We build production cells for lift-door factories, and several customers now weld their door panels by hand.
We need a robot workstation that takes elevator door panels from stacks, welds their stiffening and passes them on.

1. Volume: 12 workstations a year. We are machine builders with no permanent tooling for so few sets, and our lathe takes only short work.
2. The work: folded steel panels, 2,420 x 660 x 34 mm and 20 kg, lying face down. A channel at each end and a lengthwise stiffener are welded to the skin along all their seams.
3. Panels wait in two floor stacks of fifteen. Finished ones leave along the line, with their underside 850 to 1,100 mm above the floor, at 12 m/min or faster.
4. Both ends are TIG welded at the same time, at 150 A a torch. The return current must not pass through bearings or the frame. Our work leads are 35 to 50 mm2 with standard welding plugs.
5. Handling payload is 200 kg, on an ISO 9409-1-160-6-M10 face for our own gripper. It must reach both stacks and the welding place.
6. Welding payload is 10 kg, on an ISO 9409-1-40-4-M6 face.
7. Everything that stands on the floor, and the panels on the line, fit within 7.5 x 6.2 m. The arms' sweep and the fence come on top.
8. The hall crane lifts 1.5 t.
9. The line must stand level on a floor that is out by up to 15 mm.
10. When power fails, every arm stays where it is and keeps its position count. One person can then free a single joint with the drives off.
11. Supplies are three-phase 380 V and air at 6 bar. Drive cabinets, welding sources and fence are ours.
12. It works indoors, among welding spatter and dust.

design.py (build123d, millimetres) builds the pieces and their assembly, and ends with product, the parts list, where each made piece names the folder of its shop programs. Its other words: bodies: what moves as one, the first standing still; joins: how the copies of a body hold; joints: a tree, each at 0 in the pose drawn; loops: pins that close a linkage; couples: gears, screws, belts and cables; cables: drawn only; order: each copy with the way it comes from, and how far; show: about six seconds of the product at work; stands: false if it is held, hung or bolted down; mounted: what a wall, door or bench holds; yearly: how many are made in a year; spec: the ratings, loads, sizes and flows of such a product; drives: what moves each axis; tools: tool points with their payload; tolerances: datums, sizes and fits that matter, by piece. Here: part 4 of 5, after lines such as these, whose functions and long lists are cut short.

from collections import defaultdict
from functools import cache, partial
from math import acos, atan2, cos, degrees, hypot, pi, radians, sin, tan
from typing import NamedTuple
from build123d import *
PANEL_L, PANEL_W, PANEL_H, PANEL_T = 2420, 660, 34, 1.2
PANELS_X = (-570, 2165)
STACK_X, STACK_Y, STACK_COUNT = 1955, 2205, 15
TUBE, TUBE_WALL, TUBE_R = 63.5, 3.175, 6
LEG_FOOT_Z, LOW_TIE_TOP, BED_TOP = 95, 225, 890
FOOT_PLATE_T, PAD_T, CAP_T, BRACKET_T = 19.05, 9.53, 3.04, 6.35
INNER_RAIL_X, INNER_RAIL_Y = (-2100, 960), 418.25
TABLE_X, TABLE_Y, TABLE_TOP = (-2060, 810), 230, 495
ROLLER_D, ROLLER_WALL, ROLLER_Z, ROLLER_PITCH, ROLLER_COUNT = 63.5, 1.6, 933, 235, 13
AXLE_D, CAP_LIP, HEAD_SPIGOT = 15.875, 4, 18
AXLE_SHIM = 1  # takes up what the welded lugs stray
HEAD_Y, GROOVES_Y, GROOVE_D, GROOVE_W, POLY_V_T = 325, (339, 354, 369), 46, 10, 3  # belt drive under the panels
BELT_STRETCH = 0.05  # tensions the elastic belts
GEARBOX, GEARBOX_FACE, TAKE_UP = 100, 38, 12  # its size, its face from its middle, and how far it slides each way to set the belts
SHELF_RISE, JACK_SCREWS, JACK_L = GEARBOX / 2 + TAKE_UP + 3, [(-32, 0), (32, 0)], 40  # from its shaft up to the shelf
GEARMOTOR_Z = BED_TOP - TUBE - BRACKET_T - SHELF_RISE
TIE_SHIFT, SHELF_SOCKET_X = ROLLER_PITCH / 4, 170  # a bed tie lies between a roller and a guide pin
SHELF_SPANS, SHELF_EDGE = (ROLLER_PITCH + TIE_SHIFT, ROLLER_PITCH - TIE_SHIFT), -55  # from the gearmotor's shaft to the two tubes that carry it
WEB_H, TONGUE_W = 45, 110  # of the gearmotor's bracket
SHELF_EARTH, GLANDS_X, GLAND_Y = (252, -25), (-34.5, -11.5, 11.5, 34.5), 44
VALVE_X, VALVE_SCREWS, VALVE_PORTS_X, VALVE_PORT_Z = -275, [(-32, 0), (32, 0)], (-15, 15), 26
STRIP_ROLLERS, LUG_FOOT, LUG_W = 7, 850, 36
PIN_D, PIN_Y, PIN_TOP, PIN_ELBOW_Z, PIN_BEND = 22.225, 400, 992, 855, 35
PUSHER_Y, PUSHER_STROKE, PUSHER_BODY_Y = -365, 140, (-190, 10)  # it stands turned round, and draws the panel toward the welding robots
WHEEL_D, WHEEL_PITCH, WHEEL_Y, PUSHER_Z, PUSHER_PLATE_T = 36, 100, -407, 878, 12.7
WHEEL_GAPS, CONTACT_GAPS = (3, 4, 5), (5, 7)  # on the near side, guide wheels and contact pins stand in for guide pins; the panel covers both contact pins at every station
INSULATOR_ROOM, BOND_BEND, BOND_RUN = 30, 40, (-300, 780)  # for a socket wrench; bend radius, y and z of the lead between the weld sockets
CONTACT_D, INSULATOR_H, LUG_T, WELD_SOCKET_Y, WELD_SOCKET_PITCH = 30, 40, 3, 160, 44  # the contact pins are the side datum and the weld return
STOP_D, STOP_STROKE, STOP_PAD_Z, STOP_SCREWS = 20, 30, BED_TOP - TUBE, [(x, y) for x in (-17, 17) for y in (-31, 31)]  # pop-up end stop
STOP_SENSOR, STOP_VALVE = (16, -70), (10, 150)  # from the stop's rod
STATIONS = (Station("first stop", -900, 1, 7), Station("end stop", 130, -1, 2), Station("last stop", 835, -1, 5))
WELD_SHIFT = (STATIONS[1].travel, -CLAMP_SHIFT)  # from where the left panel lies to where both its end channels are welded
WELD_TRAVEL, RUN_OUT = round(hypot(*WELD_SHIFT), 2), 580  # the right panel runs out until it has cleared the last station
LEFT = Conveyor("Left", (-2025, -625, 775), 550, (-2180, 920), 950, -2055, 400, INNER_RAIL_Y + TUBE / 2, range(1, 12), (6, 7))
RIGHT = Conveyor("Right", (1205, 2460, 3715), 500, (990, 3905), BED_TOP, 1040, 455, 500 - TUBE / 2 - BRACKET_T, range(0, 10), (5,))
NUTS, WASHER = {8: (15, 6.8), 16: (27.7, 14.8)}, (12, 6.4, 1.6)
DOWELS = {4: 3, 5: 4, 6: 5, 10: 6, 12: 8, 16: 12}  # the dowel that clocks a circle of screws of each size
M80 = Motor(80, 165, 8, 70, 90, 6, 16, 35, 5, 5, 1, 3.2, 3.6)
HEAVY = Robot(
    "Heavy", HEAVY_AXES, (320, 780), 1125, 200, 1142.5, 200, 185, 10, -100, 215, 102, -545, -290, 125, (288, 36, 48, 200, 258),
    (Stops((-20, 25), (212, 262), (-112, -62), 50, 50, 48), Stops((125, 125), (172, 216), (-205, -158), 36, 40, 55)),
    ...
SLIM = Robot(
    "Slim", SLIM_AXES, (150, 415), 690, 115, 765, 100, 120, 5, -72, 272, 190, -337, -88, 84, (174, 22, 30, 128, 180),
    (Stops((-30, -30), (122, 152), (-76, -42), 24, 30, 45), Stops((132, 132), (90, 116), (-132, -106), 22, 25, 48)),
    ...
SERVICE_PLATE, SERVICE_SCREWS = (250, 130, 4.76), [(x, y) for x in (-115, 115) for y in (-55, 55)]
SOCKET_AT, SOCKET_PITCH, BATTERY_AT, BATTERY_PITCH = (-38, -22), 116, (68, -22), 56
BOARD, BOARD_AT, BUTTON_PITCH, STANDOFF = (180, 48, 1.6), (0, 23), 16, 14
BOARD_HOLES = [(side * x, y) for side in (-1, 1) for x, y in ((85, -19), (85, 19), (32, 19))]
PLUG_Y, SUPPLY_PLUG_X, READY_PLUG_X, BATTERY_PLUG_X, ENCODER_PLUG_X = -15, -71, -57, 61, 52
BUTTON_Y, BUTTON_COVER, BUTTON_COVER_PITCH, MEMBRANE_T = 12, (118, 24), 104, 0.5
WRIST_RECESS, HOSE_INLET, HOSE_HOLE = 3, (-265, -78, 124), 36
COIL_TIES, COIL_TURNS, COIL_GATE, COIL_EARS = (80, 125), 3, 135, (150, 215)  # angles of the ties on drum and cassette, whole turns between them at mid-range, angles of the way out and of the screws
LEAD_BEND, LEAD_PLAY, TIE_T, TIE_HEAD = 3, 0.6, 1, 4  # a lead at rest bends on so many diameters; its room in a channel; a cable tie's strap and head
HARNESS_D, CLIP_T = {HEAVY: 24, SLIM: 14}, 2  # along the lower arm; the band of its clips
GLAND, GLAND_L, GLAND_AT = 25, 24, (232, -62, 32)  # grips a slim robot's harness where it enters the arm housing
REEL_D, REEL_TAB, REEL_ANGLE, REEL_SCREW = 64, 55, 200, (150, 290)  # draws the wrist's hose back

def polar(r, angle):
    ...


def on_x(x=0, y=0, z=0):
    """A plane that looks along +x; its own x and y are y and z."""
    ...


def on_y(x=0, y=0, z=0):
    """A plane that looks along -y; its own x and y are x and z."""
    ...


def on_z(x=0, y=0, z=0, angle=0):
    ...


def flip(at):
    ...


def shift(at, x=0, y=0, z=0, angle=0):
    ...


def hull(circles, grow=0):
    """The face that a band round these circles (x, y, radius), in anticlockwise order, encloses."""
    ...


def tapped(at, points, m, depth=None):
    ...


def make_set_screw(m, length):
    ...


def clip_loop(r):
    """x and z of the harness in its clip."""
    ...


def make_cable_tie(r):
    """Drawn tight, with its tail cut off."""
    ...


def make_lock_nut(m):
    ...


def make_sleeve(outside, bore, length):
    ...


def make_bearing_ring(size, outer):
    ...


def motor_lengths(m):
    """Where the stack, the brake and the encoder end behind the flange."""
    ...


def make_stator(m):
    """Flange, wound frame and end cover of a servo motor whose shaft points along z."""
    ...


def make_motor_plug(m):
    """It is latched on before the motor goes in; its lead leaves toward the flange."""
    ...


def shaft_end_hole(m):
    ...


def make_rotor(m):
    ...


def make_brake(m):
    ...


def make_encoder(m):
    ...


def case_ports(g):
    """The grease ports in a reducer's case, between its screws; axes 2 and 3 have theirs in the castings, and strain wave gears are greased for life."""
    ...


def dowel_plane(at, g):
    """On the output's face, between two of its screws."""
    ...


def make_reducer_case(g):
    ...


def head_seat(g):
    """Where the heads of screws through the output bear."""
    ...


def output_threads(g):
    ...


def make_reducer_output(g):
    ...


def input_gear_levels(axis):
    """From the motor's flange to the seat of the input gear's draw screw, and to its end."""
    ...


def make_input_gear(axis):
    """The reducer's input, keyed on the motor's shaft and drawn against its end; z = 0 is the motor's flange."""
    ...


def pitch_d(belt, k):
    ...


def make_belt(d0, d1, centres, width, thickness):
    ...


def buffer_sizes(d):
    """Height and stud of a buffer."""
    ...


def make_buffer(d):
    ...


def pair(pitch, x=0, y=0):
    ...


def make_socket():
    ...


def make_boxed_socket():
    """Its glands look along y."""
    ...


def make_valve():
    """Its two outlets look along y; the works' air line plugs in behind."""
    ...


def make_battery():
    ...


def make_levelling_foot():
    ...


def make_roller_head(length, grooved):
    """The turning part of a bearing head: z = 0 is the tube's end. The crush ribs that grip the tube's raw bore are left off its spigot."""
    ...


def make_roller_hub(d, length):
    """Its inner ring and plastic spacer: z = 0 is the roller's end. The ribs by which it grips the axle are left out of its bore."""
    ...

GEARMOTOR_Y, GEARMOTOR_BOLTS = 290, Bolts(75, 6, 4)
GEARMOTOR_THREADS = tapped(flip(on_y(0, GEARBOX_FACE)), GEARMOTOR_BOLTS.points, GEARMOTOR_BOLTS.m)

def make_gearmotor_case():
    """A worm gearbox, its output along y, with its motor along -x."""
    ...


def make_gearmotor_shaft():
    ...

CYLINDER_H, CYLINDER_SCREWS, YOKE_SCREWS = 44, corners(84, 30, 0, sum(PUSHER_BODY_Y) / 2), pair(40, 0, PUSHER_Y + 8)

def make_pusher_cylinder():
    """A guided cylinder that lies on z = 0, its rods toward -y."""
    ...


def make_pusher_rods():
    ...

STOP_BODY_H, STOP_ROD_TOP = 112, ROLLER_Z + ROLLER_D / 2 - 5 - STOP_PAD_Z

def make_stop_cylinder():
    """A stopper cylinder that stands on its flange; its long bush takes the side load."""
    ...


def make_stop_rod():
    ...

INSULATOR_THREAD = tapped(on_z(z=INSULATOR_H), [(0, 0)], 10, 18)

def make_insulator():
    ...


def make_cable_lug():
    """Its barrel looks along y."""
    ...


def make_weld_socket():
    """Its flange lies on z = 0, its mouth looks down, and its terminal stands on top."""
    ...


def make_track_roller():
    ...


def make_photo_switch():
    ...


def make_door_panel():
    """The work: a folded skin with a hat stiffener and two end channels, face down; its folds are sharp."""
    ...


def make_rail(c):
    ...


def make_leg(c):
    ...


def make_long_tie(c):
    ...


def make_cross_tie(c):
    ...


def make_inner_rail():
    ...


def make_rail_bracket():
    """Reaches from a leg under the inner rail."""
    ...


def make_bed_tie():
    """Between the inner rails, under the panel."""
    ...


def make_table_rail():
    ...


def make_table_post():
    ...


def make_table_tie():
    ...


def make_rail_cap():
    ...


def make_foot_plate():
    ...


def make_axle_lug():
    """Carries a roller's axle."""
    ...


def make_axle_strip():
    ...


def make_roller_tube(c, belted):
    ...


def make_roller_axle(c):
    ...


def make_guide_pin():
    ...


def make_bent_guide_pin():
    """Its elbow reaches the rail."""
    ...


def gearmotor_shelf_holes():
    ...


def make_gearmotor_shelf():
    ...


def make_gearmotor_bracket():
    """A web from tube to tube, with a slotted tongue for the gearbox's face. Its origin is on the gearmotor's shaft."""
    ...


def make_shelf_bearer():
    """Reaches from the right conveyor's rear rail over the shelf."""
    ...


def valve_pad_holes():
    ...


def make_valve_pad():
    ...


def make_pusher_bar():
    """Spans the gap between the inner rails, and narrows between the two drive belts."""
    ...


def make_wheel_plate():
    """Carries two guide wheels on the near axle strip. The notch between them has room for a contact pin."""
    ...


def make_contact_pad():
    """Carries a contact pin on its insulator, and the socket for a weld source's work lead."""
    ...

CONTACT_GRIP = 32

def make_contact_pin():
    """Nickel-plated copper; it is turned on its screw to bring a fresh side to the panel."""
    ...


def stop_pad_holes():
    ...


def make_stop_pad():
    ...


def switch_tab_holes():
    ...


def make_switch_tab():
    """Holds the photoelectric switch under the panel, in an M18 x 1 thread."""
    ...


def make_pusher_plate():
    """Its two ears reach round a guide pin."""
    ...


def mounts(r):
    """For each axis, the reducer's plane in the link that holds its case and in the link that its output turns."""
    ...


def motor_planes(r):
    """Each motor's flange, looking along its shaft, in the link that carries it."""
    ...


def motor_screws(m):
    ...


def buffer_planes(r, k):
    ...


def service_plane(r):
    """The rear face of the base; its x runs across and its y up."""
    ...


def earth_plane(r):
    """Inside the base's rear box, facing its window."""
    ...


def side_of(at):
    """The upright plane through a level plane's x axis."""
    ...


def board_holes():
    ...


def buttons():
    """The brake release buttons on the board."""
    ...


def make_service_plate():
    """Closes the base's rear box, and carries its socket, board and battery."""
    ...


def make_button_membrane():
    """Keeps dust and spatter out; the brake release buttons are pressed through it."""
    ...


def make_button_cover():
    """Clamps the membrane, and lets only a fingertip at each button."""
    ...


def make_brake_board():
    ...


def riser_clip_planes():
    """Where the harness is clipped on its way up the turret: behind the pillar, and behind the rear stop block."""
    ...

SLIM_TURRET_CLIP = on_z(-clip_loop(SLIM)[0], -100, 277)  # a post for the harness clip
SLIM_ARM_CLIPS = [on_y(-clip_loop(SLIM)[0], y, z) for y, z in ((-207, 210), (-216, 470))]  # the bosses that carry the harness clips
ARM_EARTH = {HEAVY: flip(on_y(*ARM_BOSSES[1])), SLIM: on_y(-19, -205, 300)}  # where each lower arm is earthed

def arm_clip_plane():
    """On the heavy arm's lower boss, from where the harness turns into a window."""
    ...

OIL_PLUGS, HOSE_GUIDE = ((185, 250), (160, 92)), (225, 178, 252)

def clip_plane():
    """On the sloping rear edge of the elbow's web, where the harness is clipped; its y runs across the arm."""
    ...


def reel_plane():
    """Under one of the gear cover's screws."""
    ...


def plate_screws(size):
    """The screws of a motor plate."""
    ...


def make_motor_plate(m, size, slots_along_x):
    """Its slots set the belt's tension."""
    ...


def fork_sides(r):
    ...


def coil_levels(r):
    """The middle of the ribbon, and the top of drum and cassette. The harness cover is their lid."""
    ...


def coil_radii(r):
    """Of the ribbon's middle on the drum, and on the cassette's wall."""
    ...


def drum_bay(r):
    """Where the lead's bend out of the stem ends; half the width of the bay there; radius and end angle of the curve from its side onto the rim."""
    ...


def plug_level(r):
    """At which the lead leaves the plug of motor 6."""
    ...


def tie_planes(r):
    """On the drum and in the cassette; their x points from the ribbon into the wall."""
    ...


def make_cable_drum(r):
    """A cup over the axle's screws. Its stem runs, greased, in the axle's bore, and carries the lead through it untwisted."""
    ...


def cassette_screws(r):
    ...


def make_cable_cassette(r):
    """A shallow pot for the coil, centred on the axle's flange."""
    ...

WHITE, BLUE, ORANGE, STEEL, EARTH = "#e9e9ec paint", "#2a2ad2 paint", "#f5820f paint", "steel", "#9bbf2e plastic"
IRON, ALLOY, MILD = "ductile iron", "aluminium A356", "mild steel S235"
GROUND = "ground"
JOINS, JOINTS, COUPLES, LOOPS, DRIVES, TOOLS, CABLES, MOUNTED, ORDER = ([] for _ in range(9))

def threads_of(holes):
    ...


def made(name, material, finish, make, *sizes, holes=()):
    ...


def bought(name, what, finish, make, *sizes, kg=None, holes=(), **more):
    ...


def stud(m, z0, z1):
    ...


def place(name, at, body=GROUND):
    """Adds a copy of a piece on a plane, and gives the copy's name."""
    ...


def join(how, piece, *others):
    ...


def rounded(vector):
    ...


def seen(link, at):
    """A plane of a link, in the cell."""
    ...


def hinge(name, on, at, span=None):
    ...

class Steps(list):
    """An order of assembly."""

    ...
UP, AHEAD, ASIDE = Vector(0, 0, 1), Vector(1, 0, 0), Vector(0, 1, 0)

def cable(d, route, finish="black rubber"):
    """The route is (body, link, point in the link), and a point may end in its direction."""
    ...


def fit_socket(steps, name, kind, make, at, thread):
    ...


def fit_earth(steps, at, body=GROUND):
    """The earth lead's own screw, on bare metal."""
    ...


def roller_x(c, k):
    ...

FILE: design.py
def build_frame(c, steps):
    """Welds a conveyor's frame; gives the rails that carry the rollers, the ties between them, and where the legs stand."""
    def tube(name, make, at, *sizes):
        return place(made(name, MILD, BLUE, make, *sizes), at)

    def cross_tie(x, top):
        return tube(f"{c.name} cross tie", make_cross_tie, on_y(x, c.legs_y - TUBE / 2, top - TUBE / 2), c)

    sides, low = (-c.legs_y, c.legs_y), LOW_TIE_TOP - TUBE / 2
    legs = {(x, y): tube(f"{c.name} leg", make_leg, on_z(x, y, LEG_FOOT_Z), c) for x in c.legs_x for y in sides}
    steps.put(list(legs.values()))
    plates = steps.put([place(made("Foot plate", MILD, BLUE, make_foot_plate), on_z(x, y, LEG_FOOT_Z - FOOT_PLATE_T)) for x, y in legs], -UP, 20)
    ties = {(k, y): tube(f"{c.name} long tie", make_long_tie, on_x(c.legs_x[k] + TUBE / 2, y, low), c) for k in (0, 1) for y in sides}
    steps.put(list(ties.values()), UP, 800)
    lows = {x: cross_tie(x, LOW_TIE_TOP) for x in c.legs_x}
    steps.put(list(lows.values()), UP, 800)
    for leg, foot_plate in zip(legs.values(), plates):
        join("weld", leg, foot_plate)
    for (k, y), tie in ties.items():
        join("weld", tie, legs[c.legs_x[k], y], legs[c.legs_x[k + 1], y])
    if c is LEFT:
        posts = {(x, y): tube("Table post", make_table_post, on_z(x, y, LOW_TIE_TOP)) for x in c.legs_x for y in (-TABLE_Y, TABLE_Y)}
        steps.put(list(posts.values()), UP, 800)
        table = {y: tube("Table rail", make_table_rail, on_x(TABLE_X[0], y, TABLE_TOP - TUBE / 2)) for y in (-TABLE_Y, TABLE_Y)}
        steps.put(list(table.values()), UP, 500)
        for tie in steps.put([tube("Table tie", make_table_tie, on_y(x, TABLE_Y - TUBE / 2, TABLE_TOP - TUBE / 2)) for x in c.legs_x], UP, 500):
            join("weld", tie, *table.values())
        for (x, y), post in posts.items():
            join("weld", post, lows[x], table[y])
        join("weld", table[-TABLE_Y], steps.put(place(made("Valve pad", MILD, BLUE, make_valve_pad, holes=valve_pad_holes()), on_z(VALVE_X, -TABLE_Y, TABLE_TOP)), UP, 500))
    for x, tie in lows.items():
        join("weld", tie, *(legs[x, y] for y in sides))
    rails = {y: tube(f"{c.name} rail", make_rail, on_x(c.rail_x[0] + CAP_T, y, c.rail_top - TUBE / 2), c) for y in sides}
    steps.put(list(rails.values()), UP, 80)
    for (x, y), leg in legs.items():
        join("weld", leg, rails[y])
    for x, way in ((c.rail_x[0], -AHEAD), (c.rail_x[1] - CAP_T, AHEAD)):
        for y, cap in zip(sides, steps.put([place(made("Rail cap", MILD, BLUE, make_rail_cap), on_x(x, y, c.rail_top - TUBE / 2)) for y in sides], way, 10)):
            join("weld", cap, rails[y])
    bed = BED_TOP - TUBE / 2
    if c is LEFT:
        brackets = {(x, y): tube("Rail bracket", make_rail_bracket, on_y(x, max(y - TUBE / 2, TUBE / 2 - INNER_RAIL_Y), bed - TUBE)) for x, y in legs}
        steps.put(list(brackets.values()), UP, 150)
        carriers = steps.put([tube("Inner rail", make_inner_rail, on_x(INNER_RAIL_X[0], y, bed)) for y in (-INNER_RAIL_Y, INNER_RAIL_Y)], UP, 150)
        for (x, y), bracket in brackets.items():
            join("weld", bracket, legs[x, y], carriers[y > 0])
        ties = [tube("Bed tie", make_bed_tie, on_y(roller_x(c, k) + TIE_SHIFT, INNER_RAIL_Y - TUBE / 2, bed)) for k in (*(station.tie for station in STATIONS), 10)]
    else:
        carriers = list(rails.values())
        ties = [cross_tie(x, BED_TOP) for x in (roller_x(c, c.driven[0] + 1) + TIE_SHIFT, roller_x(c, 0) + TIE_SHIFT, roller_x(c, ROLLER_COUNT - 1) - TIE_SHIFT)]
    for tie in steps.put(ties, UP, 150):
        join("weld", tie, *carriers)
    return carriers, ties, list(legs)


def build_roller(c, k, steps):
    """Gives the roller's joint and the head in which its belts run."""
    x, name, belted = roller_x(c, k), f"{c.name.lower()} roller {k + 1}", k in c.belted
    unit, lip, aside = "conveyor roller bearing head for 63.5 tube and 5/8 in axle", c.roller_y - CAP_LIP, Steps()
    tube = aside.put(place(made(f"{c.name} {'belted' if belted else 'idle'} roller tube", MILD, "white paint", make_roller_tube, c, belted), flip(on_y(x, -lip, ROLLER_Z)), name))
    hub = bought(f"{c.name} roller hub", unit, "black plastic", make_roller_hub, 52 if c is LEFT else 28, c.axle_y - c.roller_y - AXLE_SHIM, kg=0.13 if c is LEFT else 0.03)
    cap = bought("Roller cap", unit, "white plastic", make_roller_head, CAP_LIP, False, kg=0.06)
    hubs = []
    for side in (-1, 1):
        out = on_y(x, 0, ROLLER_Z) if side < 0 else flip(on_y(x, 0, ROLLER_Z))
        grooved = belted and side > 0
        kind = bought(f"{c.name} grooved head", unit, "white plastic", make_roller_head, c.roller_y - HEAD_Y, True, kg=0.2) if grooved else cap
        head, inner = aside.put([place(kind, out.offset(HEAD_Y if grooved else lip), name), place(hub, out.offset(c.roller_y))], out.z_dir, 25)
        join("press", head, tube)
        hubs.append(inner)
    axle = aside.put(place(made(f"{c.name} roller axle", MILD, "zinc steel", make_roller_axle, c), on_y(x, 0, ROLLER_Z)), ASIDE, 2 * c.axle_y + 10)
    join("press", axle, *hubs)
    steps.group(name + " set", aside, UP, 100)
    return hinge(name, GROUND, flip(on_y(x, 0, ROLLER_Z))), head


def drive_x(c):
    return roller_x(c, sum(c.driven) / len(c.driven))


def fit_valve(steps, pad):
    steps.put(place(bought("Pusher valve", "5/2 solenoid valve on its base, 24 V 2 W, 6 bar, push-in ports", "dark grey paint", make_valve, kg=0.25), pad), UP, 60)
    steps.screws(pad.offset(12), VALVE_SCREWS, 5, 12)


def fit_wheels(steps, top, body=GROUND):
    wheel = bought("Pusher wheel", "stud-type track roller 36, M10, polyurethane tyre", "black rubber", make_track_roller, kg=0.2, material="steel", threads=stud(10, 0, -12))
    steps.put([place(wheel, shift(top, *p), body) for p in pair(WHEEL_PITCH, 0, WHEEL_Y)], UP, 80)

def build_pusher(steps, welds, rails):
    """It works in the one gap that no belt crosses, midway between the contact pins, and presses the panel on the two with 240 N."""
    at, name = on_z(drive_x(LEFT), 0, PUSHER_Z, 180), "pusher"
    join("weld", welds.put(place(made("Pusher bar", MILD, BLUE, make_pusher_bar), at.offset(-PAD_T)), UP, 150), *rails)
    unit = f"guided air cylinder, bore 32, stroke {PUSHER_STROKE}, 6 bar, with reed switches"
    case, rods = steps.put([place(bought("Pusher cylinder", unit, "dark grey paint", make_pusher_cylinder, kg=2.2), at),
                            place(bought("Pusher rods", unit, STEEL, make_pusher_rods, kg=0.9, holes=[tapped(on_z(z=CYLINDER_H), YOKE_SCREWS, 6)]), at, name)], UP, 150)
    steps.screws(at.offset(CYLINDER_H), CYLINDER_SCREWS, 6, CYLINDER_H)
    steps.put(place(made("Pusher plate", MILD, "blackened steel", make_pusher_plate), at.offset(CYLINDER_H), name), UP, 100)
    top = at.offset(CYLINDER_H + PUSHER_PLATE_T)
    steps.screws(top, YOKE_SCREWS, 6, PUSHER_PLATE_T, name)
    fit_wheels(steps, top, name)
    JOINTS.append({"name": name, "type": "slide", "on": GROUND, "moves": name, "at": rounded(at.from_local_coords((0, PUSHER_BODY_Y[0], CYLINDER_H / 2))), "axis": rounded(at.y_dir), "range": [0, PUSHER_STROKE]})
    DRIVES.append({"joint": name, "by": [case, rods], "rated": 300, "peak": 360, "speed": 100})
    fit_valve(steps, on_z(VALVE_X, -TABLE_Y, TABLE_TOP + PAD_T))


def build_near_side(steps, welds, rail, strip):
    """Guide wheels, and the contact pins, each with its lead to a socket for a weld source's work lead. A bond joins the sockets, so that either pin serves either source."""
    for gap in WHEEL_GAPS:
        at = on_z(roller_x(LEFT, gap + 0.5), 0, PUSHER_Z + CYLINDER_H)
        join("weld", strip, welds.put(place(made("Wheel plate", MILD, "dark grey paint", make_wheel_plate), at), UP, 100))
        fit_wheels(steps, at.offset(PUSHER_PLATE_T))
    insulator = bought("Insulator", f"stand-off insulator, glass-filled polyester, {INSULATOR_H} high, M10 stud and insert", "white plastic", make_insulator, kg=0.09,
                       threads=stud(10, 0, -12) + threads_of([INSULATOR_THREAD])["threads"])
    bond = []
    for gap in CONTACT_GAPS:
        pad = on_z(roller_x(LEFT, gap + 0.5), -PIN_Y, BED_TOP)
        lug, socket = pad.offset(PUSHER_PLATE_T + INSULATOR_H), shift(pad, 0, WELD_SOCKET_Y, PUSHER_PLATE_T, 90)
        join("weld", rail, welds.put(place(made("Contact pad", MILD, BLUE, make_contact_pad), pad), UP, 120))
        steps.put(place(insulator, pad.offset(PUSHER_PLATE_T)), UP, 80)
        steps.put(place(bought("Cable lug", "crimp cable lug, 35 mm2, M10", "copper", make_cable_lug, material="copper"), lug), UP, 40)
        steps.put(place(made("Contact pin", "copper", "nickel", make_contact_pin), lug.offset(LUG_T)), UP, 40)
        steps.screws(lug.offset(LUG_T + CONTACT_GRIP), [(0, 0)], 10, LUG_T + CONTACT_GRIP)
        steps.put(place(bought("Weld socket", "insulated panel socket for a welding cable, EN 60974-12, 35-50 mm2, 250 A", "black plastic", make_weld_socket, kg=0.15), socket), UP, 100)
        steps.screws(socket.offset(5), pair(WELD_SOCKET_PITCH), 4, 5)
        cable(12, [(GROUND, lug.location, (0, 42, 7, 0, 1, 0)), (GROUND, socket.location, (-10, 0, 42, 1, 0, 0))])
        bond.append(socket.from_local_coords((0, -10, 42)))
    (x0, y, z), (x1, _, _), r, (low_y, low_z) = *bond, BOND_BEND, BOND_RUN
    route = [(x0, y, z, 1, 0, 0), (x0 + r, y, z - r, 0, 0, -1), (x0 + 3 * r, low_y, low_z, 1, 0, 0), (x1 - r, low_y, low_z, 1, 0, 0), (x1 + r, y, z - r, 0, 0, 1), (x1, y, z, -1, 0, 0)]
    cable(12, [(GROUND, Location(), p) for p in route])


def stop_plane(station):
    return on_z(PANELS_X[0] + station.travel + station.end * (PANEL_L + STOP_D) / 2, 0, STOP_PAD_Z, 90 + 90 * station.end)


def fit_switch(steps, at):
    steps.put(place(bought("Photoelectric switch", "photoelectric sensor M18 x 1, 24 V", "black plastic", make_photo_switch, kg=0.04, threads=stud(18, 0, -14)), at), UP, 180)


def build_end_stop(steps, welds, tie, station):
    """The rod rises while the switch beside it is uncovered, and the rollers creep until the panel's end lies against it."""
    at, name = stop_plane(station), station.name
    join("weld", tie, welds.put(place(made("Stop pad", MILD, BLUE, make_stop_pad, holes=stop_pad_holes()), at.offset(-PAD_T)), -UP, 30))
    unit = f"stopper air cylinder, bore 32, rod {STOP_D}, stroke {STOP_STROKE}, 6 bar, with reed switches"
    case, rod = steps.put([place(bought("Stop cylinder", unit, "dark grey paint", make_stop_cylinder, kg=0.6), at), place(bought("Stop rod", unit, "chrome", make_stop_rod, kg=0.3), at, name)], UP, 150)
    steps.screws(at.offset(12), STOP_SCREWS, 6, 12)
    fit_valve(steps, shift(at, *STOP_VALVE, angle=180))
    fit_switch(steps, shift(at, *STOP_SENSOR))
    JOINTS.append({"name": name, "type": "slide", "on": GROUND, "moves": name, "at": rounded(at.offset(STOP_BODY_H).origin), "axis": [0, 0, 1], "range": [0, STOP_STROKE],
                   "after": {"left panel": WELD_TRAVEL}})
    DRIVES.append({"joint": name, "by": [case, rod], "rated": 240, "peak": 280, "speed": 100})


def wire_conveyor(c, under):
    """Leads from the socket's glands to gearmotor, sensors, valves, reed switches and frame, and the cylinders' air lines."""
    cell, (ex, ey) = Location(), SHELF_EARTH

    def on(link, *points):
        return [(GROUND, link, p) for p in points]

    def from_gland(k, *points):
        return on(under, (SHELF_SOCKET_X + GLANDS_X[k], -GLAND_Y, SHELF_RISE - 25, 0, -1, 0), *points)

    cable(9, from_gland(0, (100, -92, 25), (-20, -88, -12), (-95, -75, -22, -1, 0, 0)))
    cable(4, from_gland(3, (225, -72, SHELF_RISE - 20), (ex - 2, ey - 32, SHELF_RISE - 8), (ex, ey - 5, SHELF_RISE - 2, 0, 1, 0.2)), EARTH)
    if c is RIGHT:
        return cable(5, from_gland(2, (205, -120, 40), (295, -215, 40)) + on(switch_tab_plane().location, (0, TIE_SHIFT, BRACKET_T - 14, 0, 0, 1)))
    rail, top = -TABLE_Y + TUBE / 2 + 10, TABLE_TOP + PAD_T
    outputs, inputs = on(under, (150, -170, 15, 0, -1, 0)), on(under, (185, -170, -5, 0, -1, 0))
    cable(7, from_gland(1) + outputs)
    cable(9, from_gland(2) + inputs)
    cable(5, outputs + on(cell, (VALVE_X - 60, rail + 110, top + 220), (VALVE_X - 13, -TABLE_Y, top + 62, 0, 0, -1)))
    side, middle = drive_x(c) + 50, -sum(PUSHER_BODY_Y) / 2
    cable(4, inputs + on(cell, (side + 50, middle - 20, BED_TOP - 80), (side + 20, middle, PUSHER_Z, 0, 0, 1), (side, middle, PUSHER_Z + 22, -1, 0, 0)))
    for port, y in zip(VALVE_PORTS_X, (-PUSHER_BODY_Y[0] - 20, 20 - PUSHER_BODY_Y[1])):
        cable(6, on(cell, (VALVE_X + port, 28 - TABLE_Y, top + VALVE_PORT_Z, 0, 1, 0), (VALVE_X + port - 30, rail + 110, top + 110),
                    (side + 40, y, BED_TOP - 150), (side + 26, y, PUSHER_Z - 10, 0, 0, 1), (side, y, PUSHER_Z + 16, -1, 0, 0)), "blue plastic")
    (vx, vy), (sx, sy) = STOP_VALVE, STOP_SENSOR
    for stop in (stop_plane(station).location for station in STATIONS):
        cable(5, inputs + on(stop, (sx + 35, sy, -55, -1, 0, 0.3), (sx, sy, -14, 0, 0, 1)))
        cable(5, outputs + on(stop, (130, vy + 20, -55), (45, vy + 58, -15), (vx + 13, vy + 45, 62, 0, 0, 1), (vx + 13, vy + 22, 84, 0, -1, 0), (vx + 13, vy, 62, 0, 0, -1)))
        cable(4, inputs + on(stop, (115, vy, -65), (58, vy + 42, -15), (52, vy + 5, 35), (50, 40, 40), (23, 0, 40, -1, 0, 0)))
        for port, z in zip(VALVE_PORTS_X, (22, 62)):
            cable(6, on(stop, (vx + port, vy - 28, VALVE_PORT_Z, 0, -1, 0), (0, 23, z, 0, -1, 0)), "blue plastic")


def switch_tab_plane():
    return on_z(roller_x(RIGHT, RIGHT.driven[0] + 1) + TIE_SHIFT, 0, BED_TOP, -90)


def weld_drive_beam(c, welds, under, rail, ties):
    """Shelf and bracket, stitch welded to each other, span between two tubes; on the right conveyor the bracket is turned over, and one tube is a short bearer."""
    if c is LEFT:
        tubes, web = (ties[0], ties[2]), on_y(0, GEARBOX_FACE + PAD_T)
    else:
        bearer = place(made("Shelf bearer", MILD, BLUE, make_shelf_bearer), on_y(drive_x(c) - SHELF_SPANS[1], c.legs_y - TUBE / 2, BED_TOP - TUBE / 2))
        join("weld", rail, welds.put(bearer, -UP, 80))
        tubes, web = (ties[0], bearer), side_of(on_z(0, GEARBOX_FACE, angle=180))
    shelf = welds.put(place(made("Gearmotor shelf", MILD, BLUE, make_gearmotor_shelf, holes=gearmotor_shelf_holes()), under.offset(SHELF_RISE)), -UP, 30)
    bracket = welds.put(place(made("Gearmotor bracket", MILD, BLUE, make_gearmotor_bracket), seen(under.location, web)), -UP, WEB_H + 10)
    join("weld", shelf, *tubes)
    join("weld", bracket, shelf, *tubes)


def fit_gearmotor(steps, under, body):
    """It hangs high while the belts go on; two jack screws press it down until they are taut, and then its four screws are tightened."""
    unit, face = "three-phase motor 0.37 kW, 380 V, with thermal protector and worm gear 20:1, 40 N m", seen(under.location, GEARMOTOR_THREADS.at).offset(PAD_T)
    parts = steps.put([place(bought("Gearmotor", unit, "grey paint", make_gearmotor_case, kg=9, holes=[GEARMOTOR_THREADS]), under),
                       place(bought("Gearmotor shaft", unit, STEEL, make_gearmotor_shaft, kg=0.6), under, body)], -ASIDE, 60)
    steps.put([place(bought("Washer M6", "ISO7089 M6", None, make_sleeve, *WASHER), shift(face, *p)) for p in GEARMOTOR_BOLTS.points], ASIDE, 10)
    steps.screws(face.offset(WASHER[2]), GEARMOTOR_BOLTS.points, GEARMOTOR_BOLTS.m, PAD_T + WASHER[2])
    steps.put([place(bought("Jack screw", f"ISO4026 M8x{JACK_L}", None, make_set_screw, 8, JACK_L), shift(under, *p, GEARBOX / 2 + JACK_L)) for p in JACK_SCREWS], UP, 25)
    steps.put([place(bought("Jack nut", "ISO4032 M8", None, make_lock_nut, 8), shift(under, *p, SHELF_RISE + BRACKET_T)) for p in JACK_SCREWS], UP, 22)
    return parts


def build_conveyor(c):
    frame, steps = Steps(), Steps()
    rails, ties, legs = build_frame(c, frame)
    xs, strips = [roller_x(c, k) for k in range(ROLLER_COUNT)], []
    for rail, side in zip(rails, (-1, 1)):
        outer = max(side * c.axle_y, side * (c.axle_y + BRACKET_T))
        lugs = [place(made("Axle lug", MILD, "white paint", make_axle_lug), on_y(x, outer, ROLLER_Z)) for x in xs[STRIP_ROLLERS * (c is LEFT):]]
        if c is LEFT:
            strips.append(place(made("Axle strip", MILD, "white paint", make_axle_strip), on_y(xs[STRIP_ROLLERS // 2], outer, ROLLER_Z)))
            pins = [place(made("Guide pin", MILD, "white paint", make_guide_pin), on_z(x + ROLLER_PITCH / 2, side * PIN_Y, BED_TOP))
                    for gap, x in enumerate(xs) if side > 0 or gap not in WHEEL_GAPS + CONTACT_GAPS]
        else:
            pins = [place(made("Bent guide pin", MILD, "white paint", make_bent_guide_pin), on_z(x + ROLLER_PITCH / 2, side * PIN_Y, PIN_ELBOW_Z, 90 - 90 * side)) for x in xs[:-1]]
        join("weld", rail, *frame.put(lugs + strips[-1:] + pins, UP, 160))
    under = on_z(drive_x(c), GEARMOTOR_Y, GEARMOTOR_Z)
    weld_drive_beam(c, frame, under, rails[1], ties)
    if c is RIGHT:
        join("weld", ties[0], frame.put(place(made("Switch tab", MILD, BLUE, make_switch_tab, holes=switch_tab_holes()), switch_tab_plane()), UP, 180))
    steps.group(f"{c.name} frame", frame)
    nuts = [place(bought("Lock nut", "ISO4032 M16", None, make_lock_nut, 16), on_z(x, y, LEG_FOOT_Z - FOOT_PLATE_T - NUTS[16][1])) for x, y in legs]
    feet = [place(bought("Levelling foot", "levelling foot 110, M16 stud", "#e6e6e6 paint", make_levelling_foot, kg=0.9, material="steel", threads=stud(16, 125, 42)), on_z(x, y)) for x, y in legs]
    for n, (foot, nut) in enumerate(zip(feet, nuts), 1):
        aside = Steps()
        aside.put(foot)
        aside.put(nut, UP, 70)
        steps.group(f"{c.name} foot {n}", aside, -UP, 60)
    MOUNTED.extend(feet)  # they only stand on the floor
    if c is RIGHT:
        fit_switch(steps, shift(switch_tab_plane(), 0, TIE_SHIFT, BRACKET_T))
    fit_socket(steps, "Conveyor socket", "surface-mounting, four-gland", make_boxed_socket, flip(shift(under, SHELF_SOCKET_X, 0, SHELF_RISE)), BRACKET_T)
    fit_earth(steps, flip(shift(under, *SHELF_EARTH, SHELF_RISE)))
    wire_conveyor(c, under.location)

    motor = f"{c.name.lower()} gearmotor"
    case, shaft = fit_gearmotor(steps, under, motor)
    outputs = [flip(on_y(drive_x(c), y, GEARMOTOR_Z)) for y in GROOVES_Y[-len(c.driven):]]
    pulleys = [steps.pulley("Drive pulley", "poly-V pulley 4PJ, 46 mm, keyed", at, motor, GROOVE_D, GROOVE_W - 1, 18, 6, 35) for at in outputs]
    hinge(motor, GROUND, outputs[-1])
    DRIVES.append({"joint": motor, "by": [case, shaft], "rated": 40, "peak": 60, "speed": 450})
    if c is LEFT:
        build_pusher(steps, frame, rails)
        build_near_side(steps, frame, rails[0], strips[0])
        for station, tie in zip(STATIONS, ties):
            build_end_stop(steps, frame, tie, station)

    rollers = [build_roller(c, k, steps) for k in range(ROLLER_COUNT)]
    shim = bought("Axle shim", f"shim washers DIN 988 8 x 14, stacked to fit, about {AXLE_SHIM} mm", STEEL, make_sleeve, 14, 8.2, AXLE_SHIM)
    steps.put([place(shim, on_y(x, AXLE_SHIM - c.axle_y, ROLLER_Z)) for x in xs], UP, 40)
    for out in (on_y(0, 0, ROLLER_Z), flip(on_y(0, 0, ROLLER_Z))):
        steps.screws(out.offset(c.axle_y + BRACKET_T), [(x, 0) for x in xs], 8, BRACKET_T)

    def belt(name, centres, at):
        free = round((1 - BELT_STRETCH) * (2 * centres + pi * (GROOVE_D + POLY_V_T)))
        return steps.band(place(bought(name, f"elastic poly-V belt 4PJ, {free} long", "black rubber", make_belt, GROOVE_D, GROOVE_D, centres, GROOVE_W - 1, POLY_V_T, material="rubber"), at))

    for k, at, pulley in zip(c.driven, outputs, pulleys):
        (driven, head), span = rollers[k], Vector(xs[k] - drive_x(c), 0, ROLLER_Z - GEARMOTOR_Z)
        COUPLES.append({"follows": driven, "drive": motor, "between": [head, pulley], "belt": belt(f"{c.name} drive belt", round(span.length, 3), Plane(at.origin, span, at.z_dir))})
    for k in c.belted:
        if k not in c.driven:
            nearer, away = (k + 1, c.driven[0] - k) if k < c.driven[0] else (k - 1, k - c.driven[-1])
            (follower, follower_head), (driver, driver_head) = rollers[k], rollers[nearer]
            at = on_y(xs[min(k, nearer)], GROOVES_Y[1 - away % 2], ROLLER_Z)
            COUPLES.append({"follows": follower, "drive": driver, "between": [follower_head, driver_head], "belt": belt("Roller belt", ROLLER_PITCH, at)})
    ORDER.extend([{"group": f"{c.name} conveyor", "steps": steps}, {"put": [f"@{c.name} conveyor"], "from": list(UP), "travel": 50}])
    return rollers


def lay_panels():
    panel = bought("Door panel", "elevator door panel, the customer's work", "white paint", make_door_panel, kg=20, material="steel DC01", prop=True)
    steps = Steps()
    for c, x in zip((LEFT, RIGHT), PANELS_X):
        name = f"{c.name.lower()} panel"
        steps.put(place(panel, on_z(x, 0, ROLLER_Z + ROLLER_D / 2), name), UP, 100)
        way, span = (Vector(*WELD_SHIFT).normalized(), [-WELD_TRAVEL, WELD_TRAVEL]) if c is LEFT else (AHEAD, [0, RUN_OUT])
        JOINTS.append({"name": name, "type": "slide", "on": GROUND, "moves": name, "at": [x, 0, ROLLER_Z + ROLLER_D / 2], "axis": rounded(way), "range": rounded(span), "loose": True})
    for x in (-STACK_X, STACK_X):
        stack = [steps.put(place(panel, on_z(x, STACK_Y, k * PANEL_H, -90)), UP, 100) for k in range(STACK_COUNT)]
        MOUNTED.append(stack[0])  # it only lies on the floor
        for lower, upper in zip(stack, stack[1:]):
            join("rests", upper, lower)
    ORDER.extend(steps)


def clipped(at, r, way=1):
    """The harness's point and direction in a clip on the plane."""
    x, z = clip_loop(r)
    return *at.from_local_coords((x, 0, z)), *(at.y_dir * way)


def tag_end(r):
    """Where the lower arm's earth lead meets its tag."""
    return tuple(ARM_EARTH[r].offset(2).origin - UP * 5)


def coil_points(r, tilted):
    """The ribbon between its ties, with axis 5 at this angle: the points round the drum, and those round the cassette. It crosses over in half a turn."""
    (inner, outer), pitch, middle = coil_radii(r), r.wrist.coil.ribbon[1] + TIE_T, coil_levels(r)[0]
    mid_range = 360 * COIL_TURNS + COIL_TIES[1] - COIL_TIES[0]
    wound = mid_range + tilted
    pack, count = pitch * wound / 360, round(wound / 30)
    gap = outer - inner - pack
    crossing = wound / 2 + tilted * (inner + outer) / (2 * gap)  # so it keeps its length
    sides = [], []
    for angle in (wound * k / count for k in range(count + 1)):
        over = (1 + sin(radians(max(-90, min(90, angle - crossing))))) / 2
        sides[angle > crossing].append((*polar(inner + pitch * angle / 360 + gap * over, COIL_TIES[0] + angle - tilted * (angle > crossing)), middle))
    return sides


def sixth_lead(r, tilted):
    """The three stretches of the lead of motor 6: rolled up along the fork, flat in the coil, and rolled up through the drum's stem to the plug."""
    c, cheek = r.wrist.coil, fork_sides(r)[0]
    (inner, outer), (middle, _), (bend, _, _, mouth) = coil_radii(r), coil_levels(r), drum_bay(r)

    def on_cheek(*points):
        return tuple((*cheek.from_local_coords(p[:3]), *(cheek.from_local_coords(p[3:]) - cheek.origin if p[3:] else ())) for p in points)

    def round_at(radius, angle, level):
        return *polar(radius, angle), level, *polar(1, angle - 90), 0

    on_drum, in_cassette = coil_points(r, tilted)
    unrolled, rolled_up = (-2 * outer, 0, middle, 1, 0, 0), (bend, 0, c.level, -1, 0, 0)
    return ((c.lead, BLACK, (("fork", (*COIL_FEEDS[r], *on_cheek(unrolled))),), 0),
            (c.ribbon[1], BLACK, (("fork", on_cheek(unrolled, round_at(outer, COIL_GATE, middle), *in_cassette[::-1])),
                                  ("tilt", on_cheek(*on_drum[::-1], round_at(inner, mouth, c.level), rolled_up))), 0),
            (c.lead, BLACK, (("tilt", on_cheek(rolled_up, (0, 0, c.level - bend, 0, 0, -1), (0, 0, plug_level(r) + bend, 0, 0, -1), (-bend, 0, plug_level(r), -1, 0, 0))),), 6))


# The leads go in joint by joint, before the covers; branch sleeves, ties outside the wrists' coils and the plugs that a hand reaches aren't drawn
# A 6 mm lead is loose ETFE cores in a braided sleeve: four of 0.34 mm2, two of 0.25 mm2 for the brake, and three screened pairs of 0.08 mm2
# The slim robots' ribbon has the cores of a 6 mm lead; the heavy robot's has four of 1.5 mm2, two of 0.5 mm2 and three screened pairs of 0.14 mm2
BLACK, GREY = "black rubber", "#b9b9be plastic"
HEAVY_BRANCH, HOSE_BIGHT = (-212, -10, -14, -0.2, 1, -0.2), (-326, 100, 250)
HARNESS = {
    HEAVY: (
        (30, GREY, (("base", ((-530, 38, 103, 1, 0, 0), (-430, 22, 82), (-330, 0, 62), (-105, 0, 62, 1, 0, 0), (0, 0, 165, 0, 0, 1))), ("turret", ((0, 0, 380, 0, 0, 1),))), 0),
        # clipped on either side of a free loop for axis 2, 850 long, which bends on 105 at least over the whole range; with a loop for axis 3, both behind the arm
        (HARNESS_D[HEAVY], GREY, (
                    ("turret", ((0, 0, 380, 0, 0, 1), *(clipped(at, HEAVY) for at in riser_clip_planes()), (0, 5, 865, -0.55, 0.15, 0.8), (-85, 20, 975, -0.55, 0, 0.8),
                                (-130, -30, 1095, 0, -0.7, 0.7), (-55, -125, 1155, 0.9, -0.5, 0.1))),
                    ("lower", ((-245, -165, 345, 1, -0.1, -0.3), clipped(arm_clip_plane(), HEAVY, -1), (-76, -168, 316, 1, 0, 0), (0, -244, 320, 0, -1, 0.1), (0, -318, 410, 0, 0, 1),
                               (0, -295, 670, 0, 0, 1), (0, -250, 790),
                               (-30, -185, 850), (-135, -175, 885), (-255, -225, 895), (-335, -245, 990), (-270, -195, 1065))),
                    ("housing", (clipped(clip_plane(), HEAVY, -1), HEAVY_BRANCH))), 0),
        (4, EARTH, (("lower", ((-150, -170, 324), (-140, -168, 400), (-110, -176, 460), tag_end(HEAVY))),), 0),
        # the wrist's hose slides in its guide: axis 4 draws up to 410 out of a bight behind the gear cover, and the reel draws it back
        (30, "#3a3a3c rubber", (("housing", (HEAVY_BRANCH, (-280, 105, -52), (-326, 190, 40, 0, 0, 1), (-326, 190, 160, 0, 0, 1), (*HOSE_BIGHT, 0, -1, 0), (-326, 10, 160, 0, 0, -1), (-326, 10, -25, 0, 0, -1),
                                             (-228, 40, -124), (-110, 70, -118), (10, 105, -120), (125, 145, -62), (190, 162, 30), (222, 172, 130), (*HOSE_GUIDE, 0.2, 0, 1), (320, 152, 362), (480, 100, 392))),
                                ("fork", ((-480, 15, 225), (-355, -52, 215), (*HOSE_INLET, 0.1, 0, -1)))), 0),
        (2, BLACK, (("housing", (tuple(reel_plane().from_local_coords((REEL_TAB, 0, 29)) - UP * REEL_D / 2), tuple(Vector(HOSE_BIGHT) + UP * 15))),), 0),
        (12, BLACK, (("turret", ((0, 0, 380, 0, 0, 1), (-2, -2, 490), (-26, -2, 596))),), 1),
        (12, BLACK, (("turret", ((0, 0, 380, 0, 0, 1), (22, 14, 540), (50, 45, 630), (85, 130, 690), (120, 270, 765))),), 2),
        (12, BLACK, (("housing", (HEAVY_BRANCH, (-200, 70, -25), (-155, 160, -15))),), 3),
        (10, BLACK, (("housing", (HEAVY_BRANCH, (-215, 110, -20), (-170, 235, 0), (-75, 262, 30))),), 4),
        (10, BLACK, (("fork", ((*HOSE_INLET, 0, 0, -1), (-285, -88, 60), (-348, -84, 18), (-376, -54, 4))),), 5)),
    SLIM: (
        (19, GREY, (("base", ((-322, 38, 62, 1, 0, 0), (-240, 22, 48), (-150, 0, 38), (-62, 0, 40, 1, 0, 0), (0, 0, 102, 0, 0, 1))), ("turret", ((0, 0, 232, 0, 0, 1),))), 0),
        # gripped on either side of two free loops: 560 long for axis 2, which needs 505, and 640 for axis 3, which needs 575 with the arm stretched
        (HARNESS_D[SLIM], GREY, (("turret", ((0, 0, 232, 0, 0, 1), (0, -55, 286, 0, -1, 0), clipped(SLIM_TURRET_CLIP, SLIM, -1), (25, -200, 280), (120, -275, 325))),
                                 ("lower", ((20, -262, 50), *(clipped(at, SLIM) for at in SLIM_ARM_CLIPS), (20, -255, 565), (130, -340, 640))),
                                 ("housing", ((260, -305, 45), (252, -175, 38), (*(Vector(GLAND_AT) - ASIDE * GLAND_L), 0, 1, 0), (232, -54, 32, 0, 1, 0), (190, -12, 36, -1, 0, 0.2), (145, -16, 60), (110, -24, 92)))), 0),
        (4, EARTH, (("lower", ((-4, -216, 238), (-16, -210, 272), tag_end(SLIM))),), 0),
        (10, BLACK, (("turret", ((0, 0, 232, 0, 0, 1), (-2, -10, 330), (2, -18, 490, 0, 0, 1))),), 1),
        (10, BLACK, (("turret", ((0, 0, 232, 0, 0, 1), (6, 45, 295), (20, 140, 350), (50, 235, 405))),), 2),
        (6, BLACK, (("housing", ((110, -24, 92), (40, 30, 86), (-32, 52, 88), (-58, 55, 62, 0, 0, -1), (-64, 72, 16), (-62, 98, 2))),), 3),
        (6, BLACK, (("housing", ((110, -24, 92), (85, -32, 130), (62, 0, 150), (36, 38, 138), (0, 44, 132, -1, 0, 0), (-27, 42, 157, 0, 0, 1))),), 4),
        (9, BLACK, (("housing", ((110, -24, 92), (50, 10, 88), (-20, 50, 106), (-70, 54, 112, -1, 0, 0), (-108, 54, 112, -1, 0, 0), (-135, 27, 114, 0, -1, 0), (-108, 0, 115, 1, 0, 0))),
                    ("fork", ((-420, 0, 0, 1, 0, 0), (-240, 0, 0, 1, 0, 0)))), 0),
        (6, BLACK, (("fork", ((-240, 0, 0, 1, 0, 0), (-200, -16, -4))),), 5))}
COIL_FEEDS = {HEAVY: ((*HOSE_INLET, 0, 0, -1), (-276, -84, 48), (-274, -122, 6), (-228, -157, 0, 1, 0, 0)),  # the lead of motor 6 in the fork, up to its coil
              SLIM: ((-240, 0, 0, 1, 0, 0), (-196, -14, 8), (-182, -44, 6), (-168, -66, 0), (-140, -74, 0, 1, 0, 0))}
# Behind the service plate: socket to board (the feeds, and the brake output), battery to board, and from the harness the leads of the six brakes and of the encoders' back-up
PLUG_END, SOCKET_BACK = (BOARD_AT[1] + PLUG_Y, SERVICE_PLATE[2] - STANDOFF - BOARD[2], 0, 0, 1), SERVICE_PLATE[2] - 16
SERVICE_LEADS = ((5, ((SUPPLY_PLUG_X, -28, SOCKET_BACK, 0, 0, -1), (SUPPLY_PLUG_X, -10, -32, 0, 1, 0), (SUPPLY_PLUG_X, *PLUG_END))),
                 (3, ((READY_PLUG_X, -28, SOCKET_BACK, 0, 0, -1), (READY_PLUG_X, -10, -32, 0, 1, 0), (READY_PLUG_X, *PLUG_END))),
                 (3, ((BATTERY_AT[0], -22, -20, 0, 0, -1), (64, -7, -36, 0, 1, 0), (BATTERY_PLUG_X, *PLUG_END))),
                 *((3, ((-32, -26, -70), (0.7 * x - 6, -1, -48), (x, *PLUG_END))) for x in (*(x for x, _ in buttons()), ENCODER_PLUG_X)))


class Arm:
    """Puts one robot together."""

    def __init__(self, r, tag, foot, pose):
        self.r, self.tag, self.pose = r, tag, pose
        q1, q2, q3, q4, q5, q6 = pose
        self.base = foot.location
        self.turret = self.base * Rot(0, 0, q1)
        self.lower = self.turret * Pos(r.shoulder[0], 0, r.shoulder[1]) * Rot(0, q2, 0)
        self.housing = self.lower * Pos(0, 0, r.arm) * Rot(0, q3, 0)
        self.forearm = self.housing * Pos(0, 0, r.rise) * Rot(q4, 0, 0)
        self.fork = self.forearm * Pos(r.forearm, 0, 0)
        self.tilt = self.fork * Rot(0, q5, 0)
        self.flange = self.tilt * Rot(q6, 0, 0)
        self.body = [GROUND] + [f"{tag} axis {k}" for k in range(1, 7)]
        holders = ((self.base, 0), (self.turret, 1), (self.housing, 3), (self.housing, 3), (self.fork, 4), (self.tilt, 5))
        turners = ((self.turret, 1), (self.lower, 2), (self.lower, 2), (self.forearm, 4), (self.tilt, 5), (self.flange, 6))
        carriers = ((self.turret, 1), *holders[1:])
        self.cases = [(seen(link, at), self.body[k]) for (link, k), (at, _) in zip(holders, mounts(r))]
        self.outputs = [(seen(link, at), self.body[k]) for (link, k), (_, at) in zip(turners, mounts(r))]
        self.motors = [(seen(link, at), self.body[k]) for (link, k), at in zip(carriers, motor_planes(r))]
        self.reducers = [self.reducer(k) for k in range(6)]
        for k, (axis, q) in enumerate(zip(r.axes, pose)):
            at = self.cases[k][0]
            # The ranges are the controller's; axes 1 to 3 also have hard stops just past them
            hinge(self.body[k + 1], self.body[k], flip(at) if k in (1, 2, 4) else at, [axis.range[0] - q, axis.range[1] - q])

    def piece(self, name, material, finish, make, link, k, *sizes):
        return place(made(f"{self.r.name} {name}", material, finish, make, *sizes), link if isinstance(link, Plane) else Plane(link), self.body[k])

    def gear_part(self, k, part, make, *sizes, share, holes=()):
        g = self.r.axes[k].gear
        return bought(f"{self.r.name} reducer {k + 1} {part}", f"{g.kind}, {g.d} mm, {g.ratio}:1, greased, with output bearings and lip seal", "#d4d4d8 paint" if part == "case" else STEEL,
                      make, *sizes, kg=g.kg * share, holes=holes, material="steel")

    def reducer(self, k):
        """Case and output of a reducer."""
        g = self.r.axes[k].gear
        return [place(self.gear_part(k, "case", make_reducer_case, g, share=0.2 if g.offset else 0.26, holes=case_ports(g)), *self.cases[k]),
                place(self.gear_part(k, "output", make_reducer_output, g, share=0.79 if g.offset else 0.71, holes=[] if g.through else [output_threads(g)]), *self.outputs[k])]

    def sealed_reducer(self, steps, k, travel):
        """A reducer whose grease room is closed by the piece that holds it, and by the motor."""
        aside, (at, body) = Steps(), self.cases[k]
        aside.put(self.reducers[k])
        aside.o_ring(flip(at), self.r.axes[k].gear.pilot, body, 15)
        steps.group(f"{self.tag} reducer {k + 1}", aside, at.z_dir, travel)

    def output_dowel(self, steps, k, link):
        g, (at, body) = self.r.axes[k].gear, self.outputs[k]
        steps.dowel(flip(dowel_plane(at, g)), DOWELS[g.out.m], link, body)

    def case_screws(self, steps, k, packing=0):
        g, (at, body) = self.r.axes[k].gear, self.cases[k]
        steps.screws(flip(at) if k == 4 else at.offset(g.flange), g.case.points, g.case.m, g.flange + packing, body, sideways=30 * (k == 3))
        steps.plugs(at.location, case_ports(g), body)

    def output_screws(self, steps, k, wall=0):
        g, (at, body) = self.r.axes[k].gear, self.outputs[k]
        steps.screws(flip(at.offset(head_seat(g))) if g.through else at.offset(g.length + wall), g.out.points, g.out.m, g.length - head_seat(g) if g.through else wall, body)

    def geared(self, k, joint, copy):
        COUPLES.append({"follows": joint, "drive": self.body[k + 1], "ratio": -self.r.axes[k].gear.ratio, "between": [copy, self.reducers[k][1]], "unit": True})

    def plugged(self, k):
        """Whether the motor lies where no hand reaches its socket, and goes in with its lead on."""
        return k == 5 or k == 3 and self.r is SLIM

    def motor(self, k, steps, phase=0):
        """Starts a group with the motor; gives its rotor's joint."""
        axis, (at, body) = self.r.axes[k], self.motors[k]
        m, joint = axis.motor, f"{self.tag} rotor {k + 1}"
        unit = f"AC servo motor {m.kw} kW, {m.torque} N m, frame {m.frame}, to {m.rpm} rpm, with shaft seal, 24 V spring brake {round(1.3 * m.torque, 1)} N m and absolute encoder"
        _, brake, encoder = motor_lengths(m)
        plug = [place(bought(f"Motor {m.frame} plug", unit, "black plastic", make_motor_plug, m), at, body)] if self.plugged(k) else []
        stator, rotor, *_ = steps.put([
            place(bought(f"Motor {m.frame} stator", unit, "#dcdce0 paint", make_stator, m, kg=0.62 * m.kg, material="aluminium"), at, body),
            place(bought(f"Motor {m.frame} rotor", unit, STEEL, make_rotor, m, kg=0.24 * m.kg, holes=[shaft_end_hole(m)], material="steel"), shift(at, angle=phase), joint),
            place(bought(f"Motor {m.frame} brake", unit, "brass", make_brake, m, kg=0.12 * m.kg, material="steel"), at.offset(brake + 2), body),
            place(bought(f"Motor {m.frame} encoder", unit, "green plastic", make_encoder, m, kg=0.02 * m.kg), at.offset(encoder), body), *plug])
        if m.frame >= M80.frame and k != 4:
            steps.o_ring(at, m.pilot, body, m.shaft_l + 2)
        hinge(joint, body, at)
        DRIVES.append({"joint": self.body[k + 1], "by": [stator, rotor], "rated": axis.rated, "peak": 2.5 * axis.rated, "speed": axis.speed, "brake": True})
        return joint

    def motor_screws(self, steps, k, thread=None):
        m, (at, body) = self.r.axes[k].motor, self.motors[k]
        steps.screws(flip(at.offset(-m.flange)), motor_screws(m), m.screw, m.flange, body, thread)

    def direct_motor(self, steps, k):
        """A motor with the reducer's input gear keyed on its shaft."""
        aside, axis, at = Steps(), self.r.axes[k], self.motors[k][0]
        joint, (seat, _) = self.motor(k, aside), input_gear_levels(axis)
        gear = aside.put(place(self.gear_part(k, "input gear", make_input_gear, axis, share=0.015 if axis.gear.offset else 0.03), at, joint), at.z_dir, axis.motor.shaft_l)
        aside.screws(at.offset(seat), [(0, 0)], axis.motor.centre, seat - axis.motor.shaft_l, joint, 1.45 * axis.motor.centre)
        self.geared(k, joint, gear)
        steps.group(f"{self.tag} motor {k + 1}", aside, -at.z_dir, axis.wall + axis.gear.length)
        self.motor_screws(steps, k)

    def pulley(self, steps, belt, k, shaft, key, at, body):
        size = f"{belt[0]}M, {belt[2 + k]} teeth"
        return steps.pulley(f"Pulley {size.replace(',', '')}", f"toothed pulley {size}, {belt[1]} wide", at, body, pitch_d(belt, k), belt[1], shaft, key, 2 * belt[1] + 5)

    def belt_motor(self, steps, k, size, belt, wheel, driven, big):
        """A motor on its slotted plate, and the toothed belt to the wheel's plane."""
        aside, m, (at, body) = Steps(), self.r.axes[k].motor, self.motors[k]
        joint = self.motor(k, aside)
        aside.put(place(made(f"{self.r.name} motor plate {k + 1}", MILD, "zinc steel", make_motor_plate, m, size, k == 4), at, body), at.z_dir, m.shaft_l + 2)
        self.motor_screws(aside, k, size[2] - 1.5)
        small_at = at.offset((wheel.origin - at.origin).dot(at.z_dir))
        small = self.pulley(aside, belt, 0, m.shaft, m.key, small_at, joint)
        steps.group(f"{self.tag} motor {k + 1}", aside, at.z_dir, m.length + 5)
        steps.screws(at.offset(size[2]), plate_screws(size), size[3], size[2], body)
        span = wheel.origin - small_at.origin
        teeth = round(hull(((0, 0, pitch_d(belt, 0) / 2), (span.length, 0, pitch_d(belt, 1) / 2))).outer_wire().length / belt[0])
        name = bought(f"{self.r.name} belt {k + 1}", f"toothed belt HTD {teeth * belt[0]}-{belt[0]}M, {belt[1]} wide", "black rubber", make_belt, pitch_d(belt, 0), pitch_d(belt, 1), round(span.length, 3), belt[1], 0.4 * belt[0], material="rubber")
        COUPLES.append({"follows": joint, "drive": driven, "between": [small, big], "belt": steps.band(place(name, Plane(small_at.origin, span, at.z_dir), body))})

    def bearing(self, number, size, at, inner_body, outer_body):
        what = f"BEARING {number}" if number != 6008 else "ball bearing 6008-2RS, 40 x 68 x 15"
        return [place(bought(f"Bearing {number} {ring} ring", what, STEEL, make_bearing_ring, size, ring == "outer"), at, body) for ring, body in (("inner", inner_body), ("outer", outer_body))]

    def buffers(self, steps, k, link, body):
        d = self.r.stops[k - 1].buffer
        m = buffer_sizes(d)[1]
        name = bought(f"Buffer {d}", f"polyurethane rubber buffer {d}, 90 Shore A, with M{m} stud", "black rubber", make_buffer, d, kg=d ** 3 / 1.5e6, threads=stud(m, 0, -1.5 * m))
        for at in buffer_planes(self.r, k):
            steps.put(place(name, seen(link, at), body), seen(link, at).z_dir, 1.5 * m + 2)

    def service_plate(self, steps):
        aside, at, t = Steps(), seen(self.base, service_plane(self.r)), SERVICE_PLATE[2]
        fit_earth(steps, seen(self.base, earth_plane(self.r)))
        sheet = aside.put(place(made("Service plate", MILD, WHITE, make_service_plate), at))
        fit_socket(aside, "Socket", "bulkhead", make_socket, shift(at, *SOCKET_AT, t), t)
        aside.put(place(bought("Encoder battery", "lithium primary battery pack 3.6 V 7.2 Ah in its holder", "black plastic", make_battery, kg=0.08), flip(shift(at, *BATTERY_AT))), -at.z_dir, 25)
        aside.screws(flip(shift(at, *BATTERY_AT, -3.5)), pair(BATTERY_PITCH), 4, 3.5, thread=4.5)
        post = bought("Standoff", f"STANDOFF M3x{STANDOFF}", None, make_sleeve, 4.2, 3, STANDOFF)
        join("press", sheet, *aside.put([place(post, flip(shift(at, x, y, t))) for x, y in board_holes()], at.z_dir, 20))
        board = shift(at, *BOARD_AT, t - STANDOFF - BOARD[2])
        aside.put(place(made("Brake board", "FR4", "green plastic", make_brake_board), board), -at.z_dir, 25)
        aside.screws(flip(board), [(x, -y) for x, y in BOARD_HOLES], 3, BOARD[2])
        lid = shift(at, BOARD_AT[0], BOARD_AT[1] + BUTTON_Y, t)
        aside.put(place(made("Button membrane", "silicone", "black rubber", make_button_membrane), lid), at.z_dir, 30)
        aside.put(place(made("Button cover", "steel DC01", WHITE, make_button_cover), lid.offset(MEMBRANE_T)), at.z_dir, 30)
        aside.screws(lid.offset(MEMBRANE_T + CAP_T), pair(BUTTON_COVER_PITCH), 4, MEMBRANE_T + CAP_T, thread=t)
        steps.group(f"{self.tag} service plate", aside, at.z_dir, 40)
        steps.screws(at.offset(t), SERVICE_SCREWS, 5, t, thread=9)

    def tied(self, steps, name, make, at, k, seat):
        """A piece goes in with its cable tie threaded, which is drawn tight once the ribbon lies in it."""
        aside, r = Steps(), self.r
        holder = aside.put(self.piece(name, "PA12", "white plastic", make, at, k, r))
        tie = bought(f"{r.name} cable tie", f"cable tie {r.wrist.coil.tie} mm wide, heat-stabilised PA66", "black plastic", make_cable_tie, r, material="PA6")
        join("tie", strap := place(tie, seen(at.location, seat), self.body[k]), holder)
        aside.append({"put": [strap], "in_place": "tied"})
        steps.group(f"{self.tag} {name}", aside, at.z_dir, 100)

    def cable_coil(self, steps):
        """The drum is threaded onto the lead of motor 6 and pushed home; the ribbon is then wound into the cassette, with axis 5 at zero."""
        r, (on_drum, in_cassette) = self.r, tie_planes(self.r)
        fixed, turning = (seen(link, fork_sides(r)[0]) for link in (self.fork, self.tilt))
        self.tied(steps, "cable cassette", make_cable_cassette, fixed, 4, in_cassette)
        steps.cover_screws(fixed, cassette_screws(r), r.wrist.cover_m, self.body[4])
        self.tied(steps, "cable drum", make_cable_drum, turning, 5, on_drum)
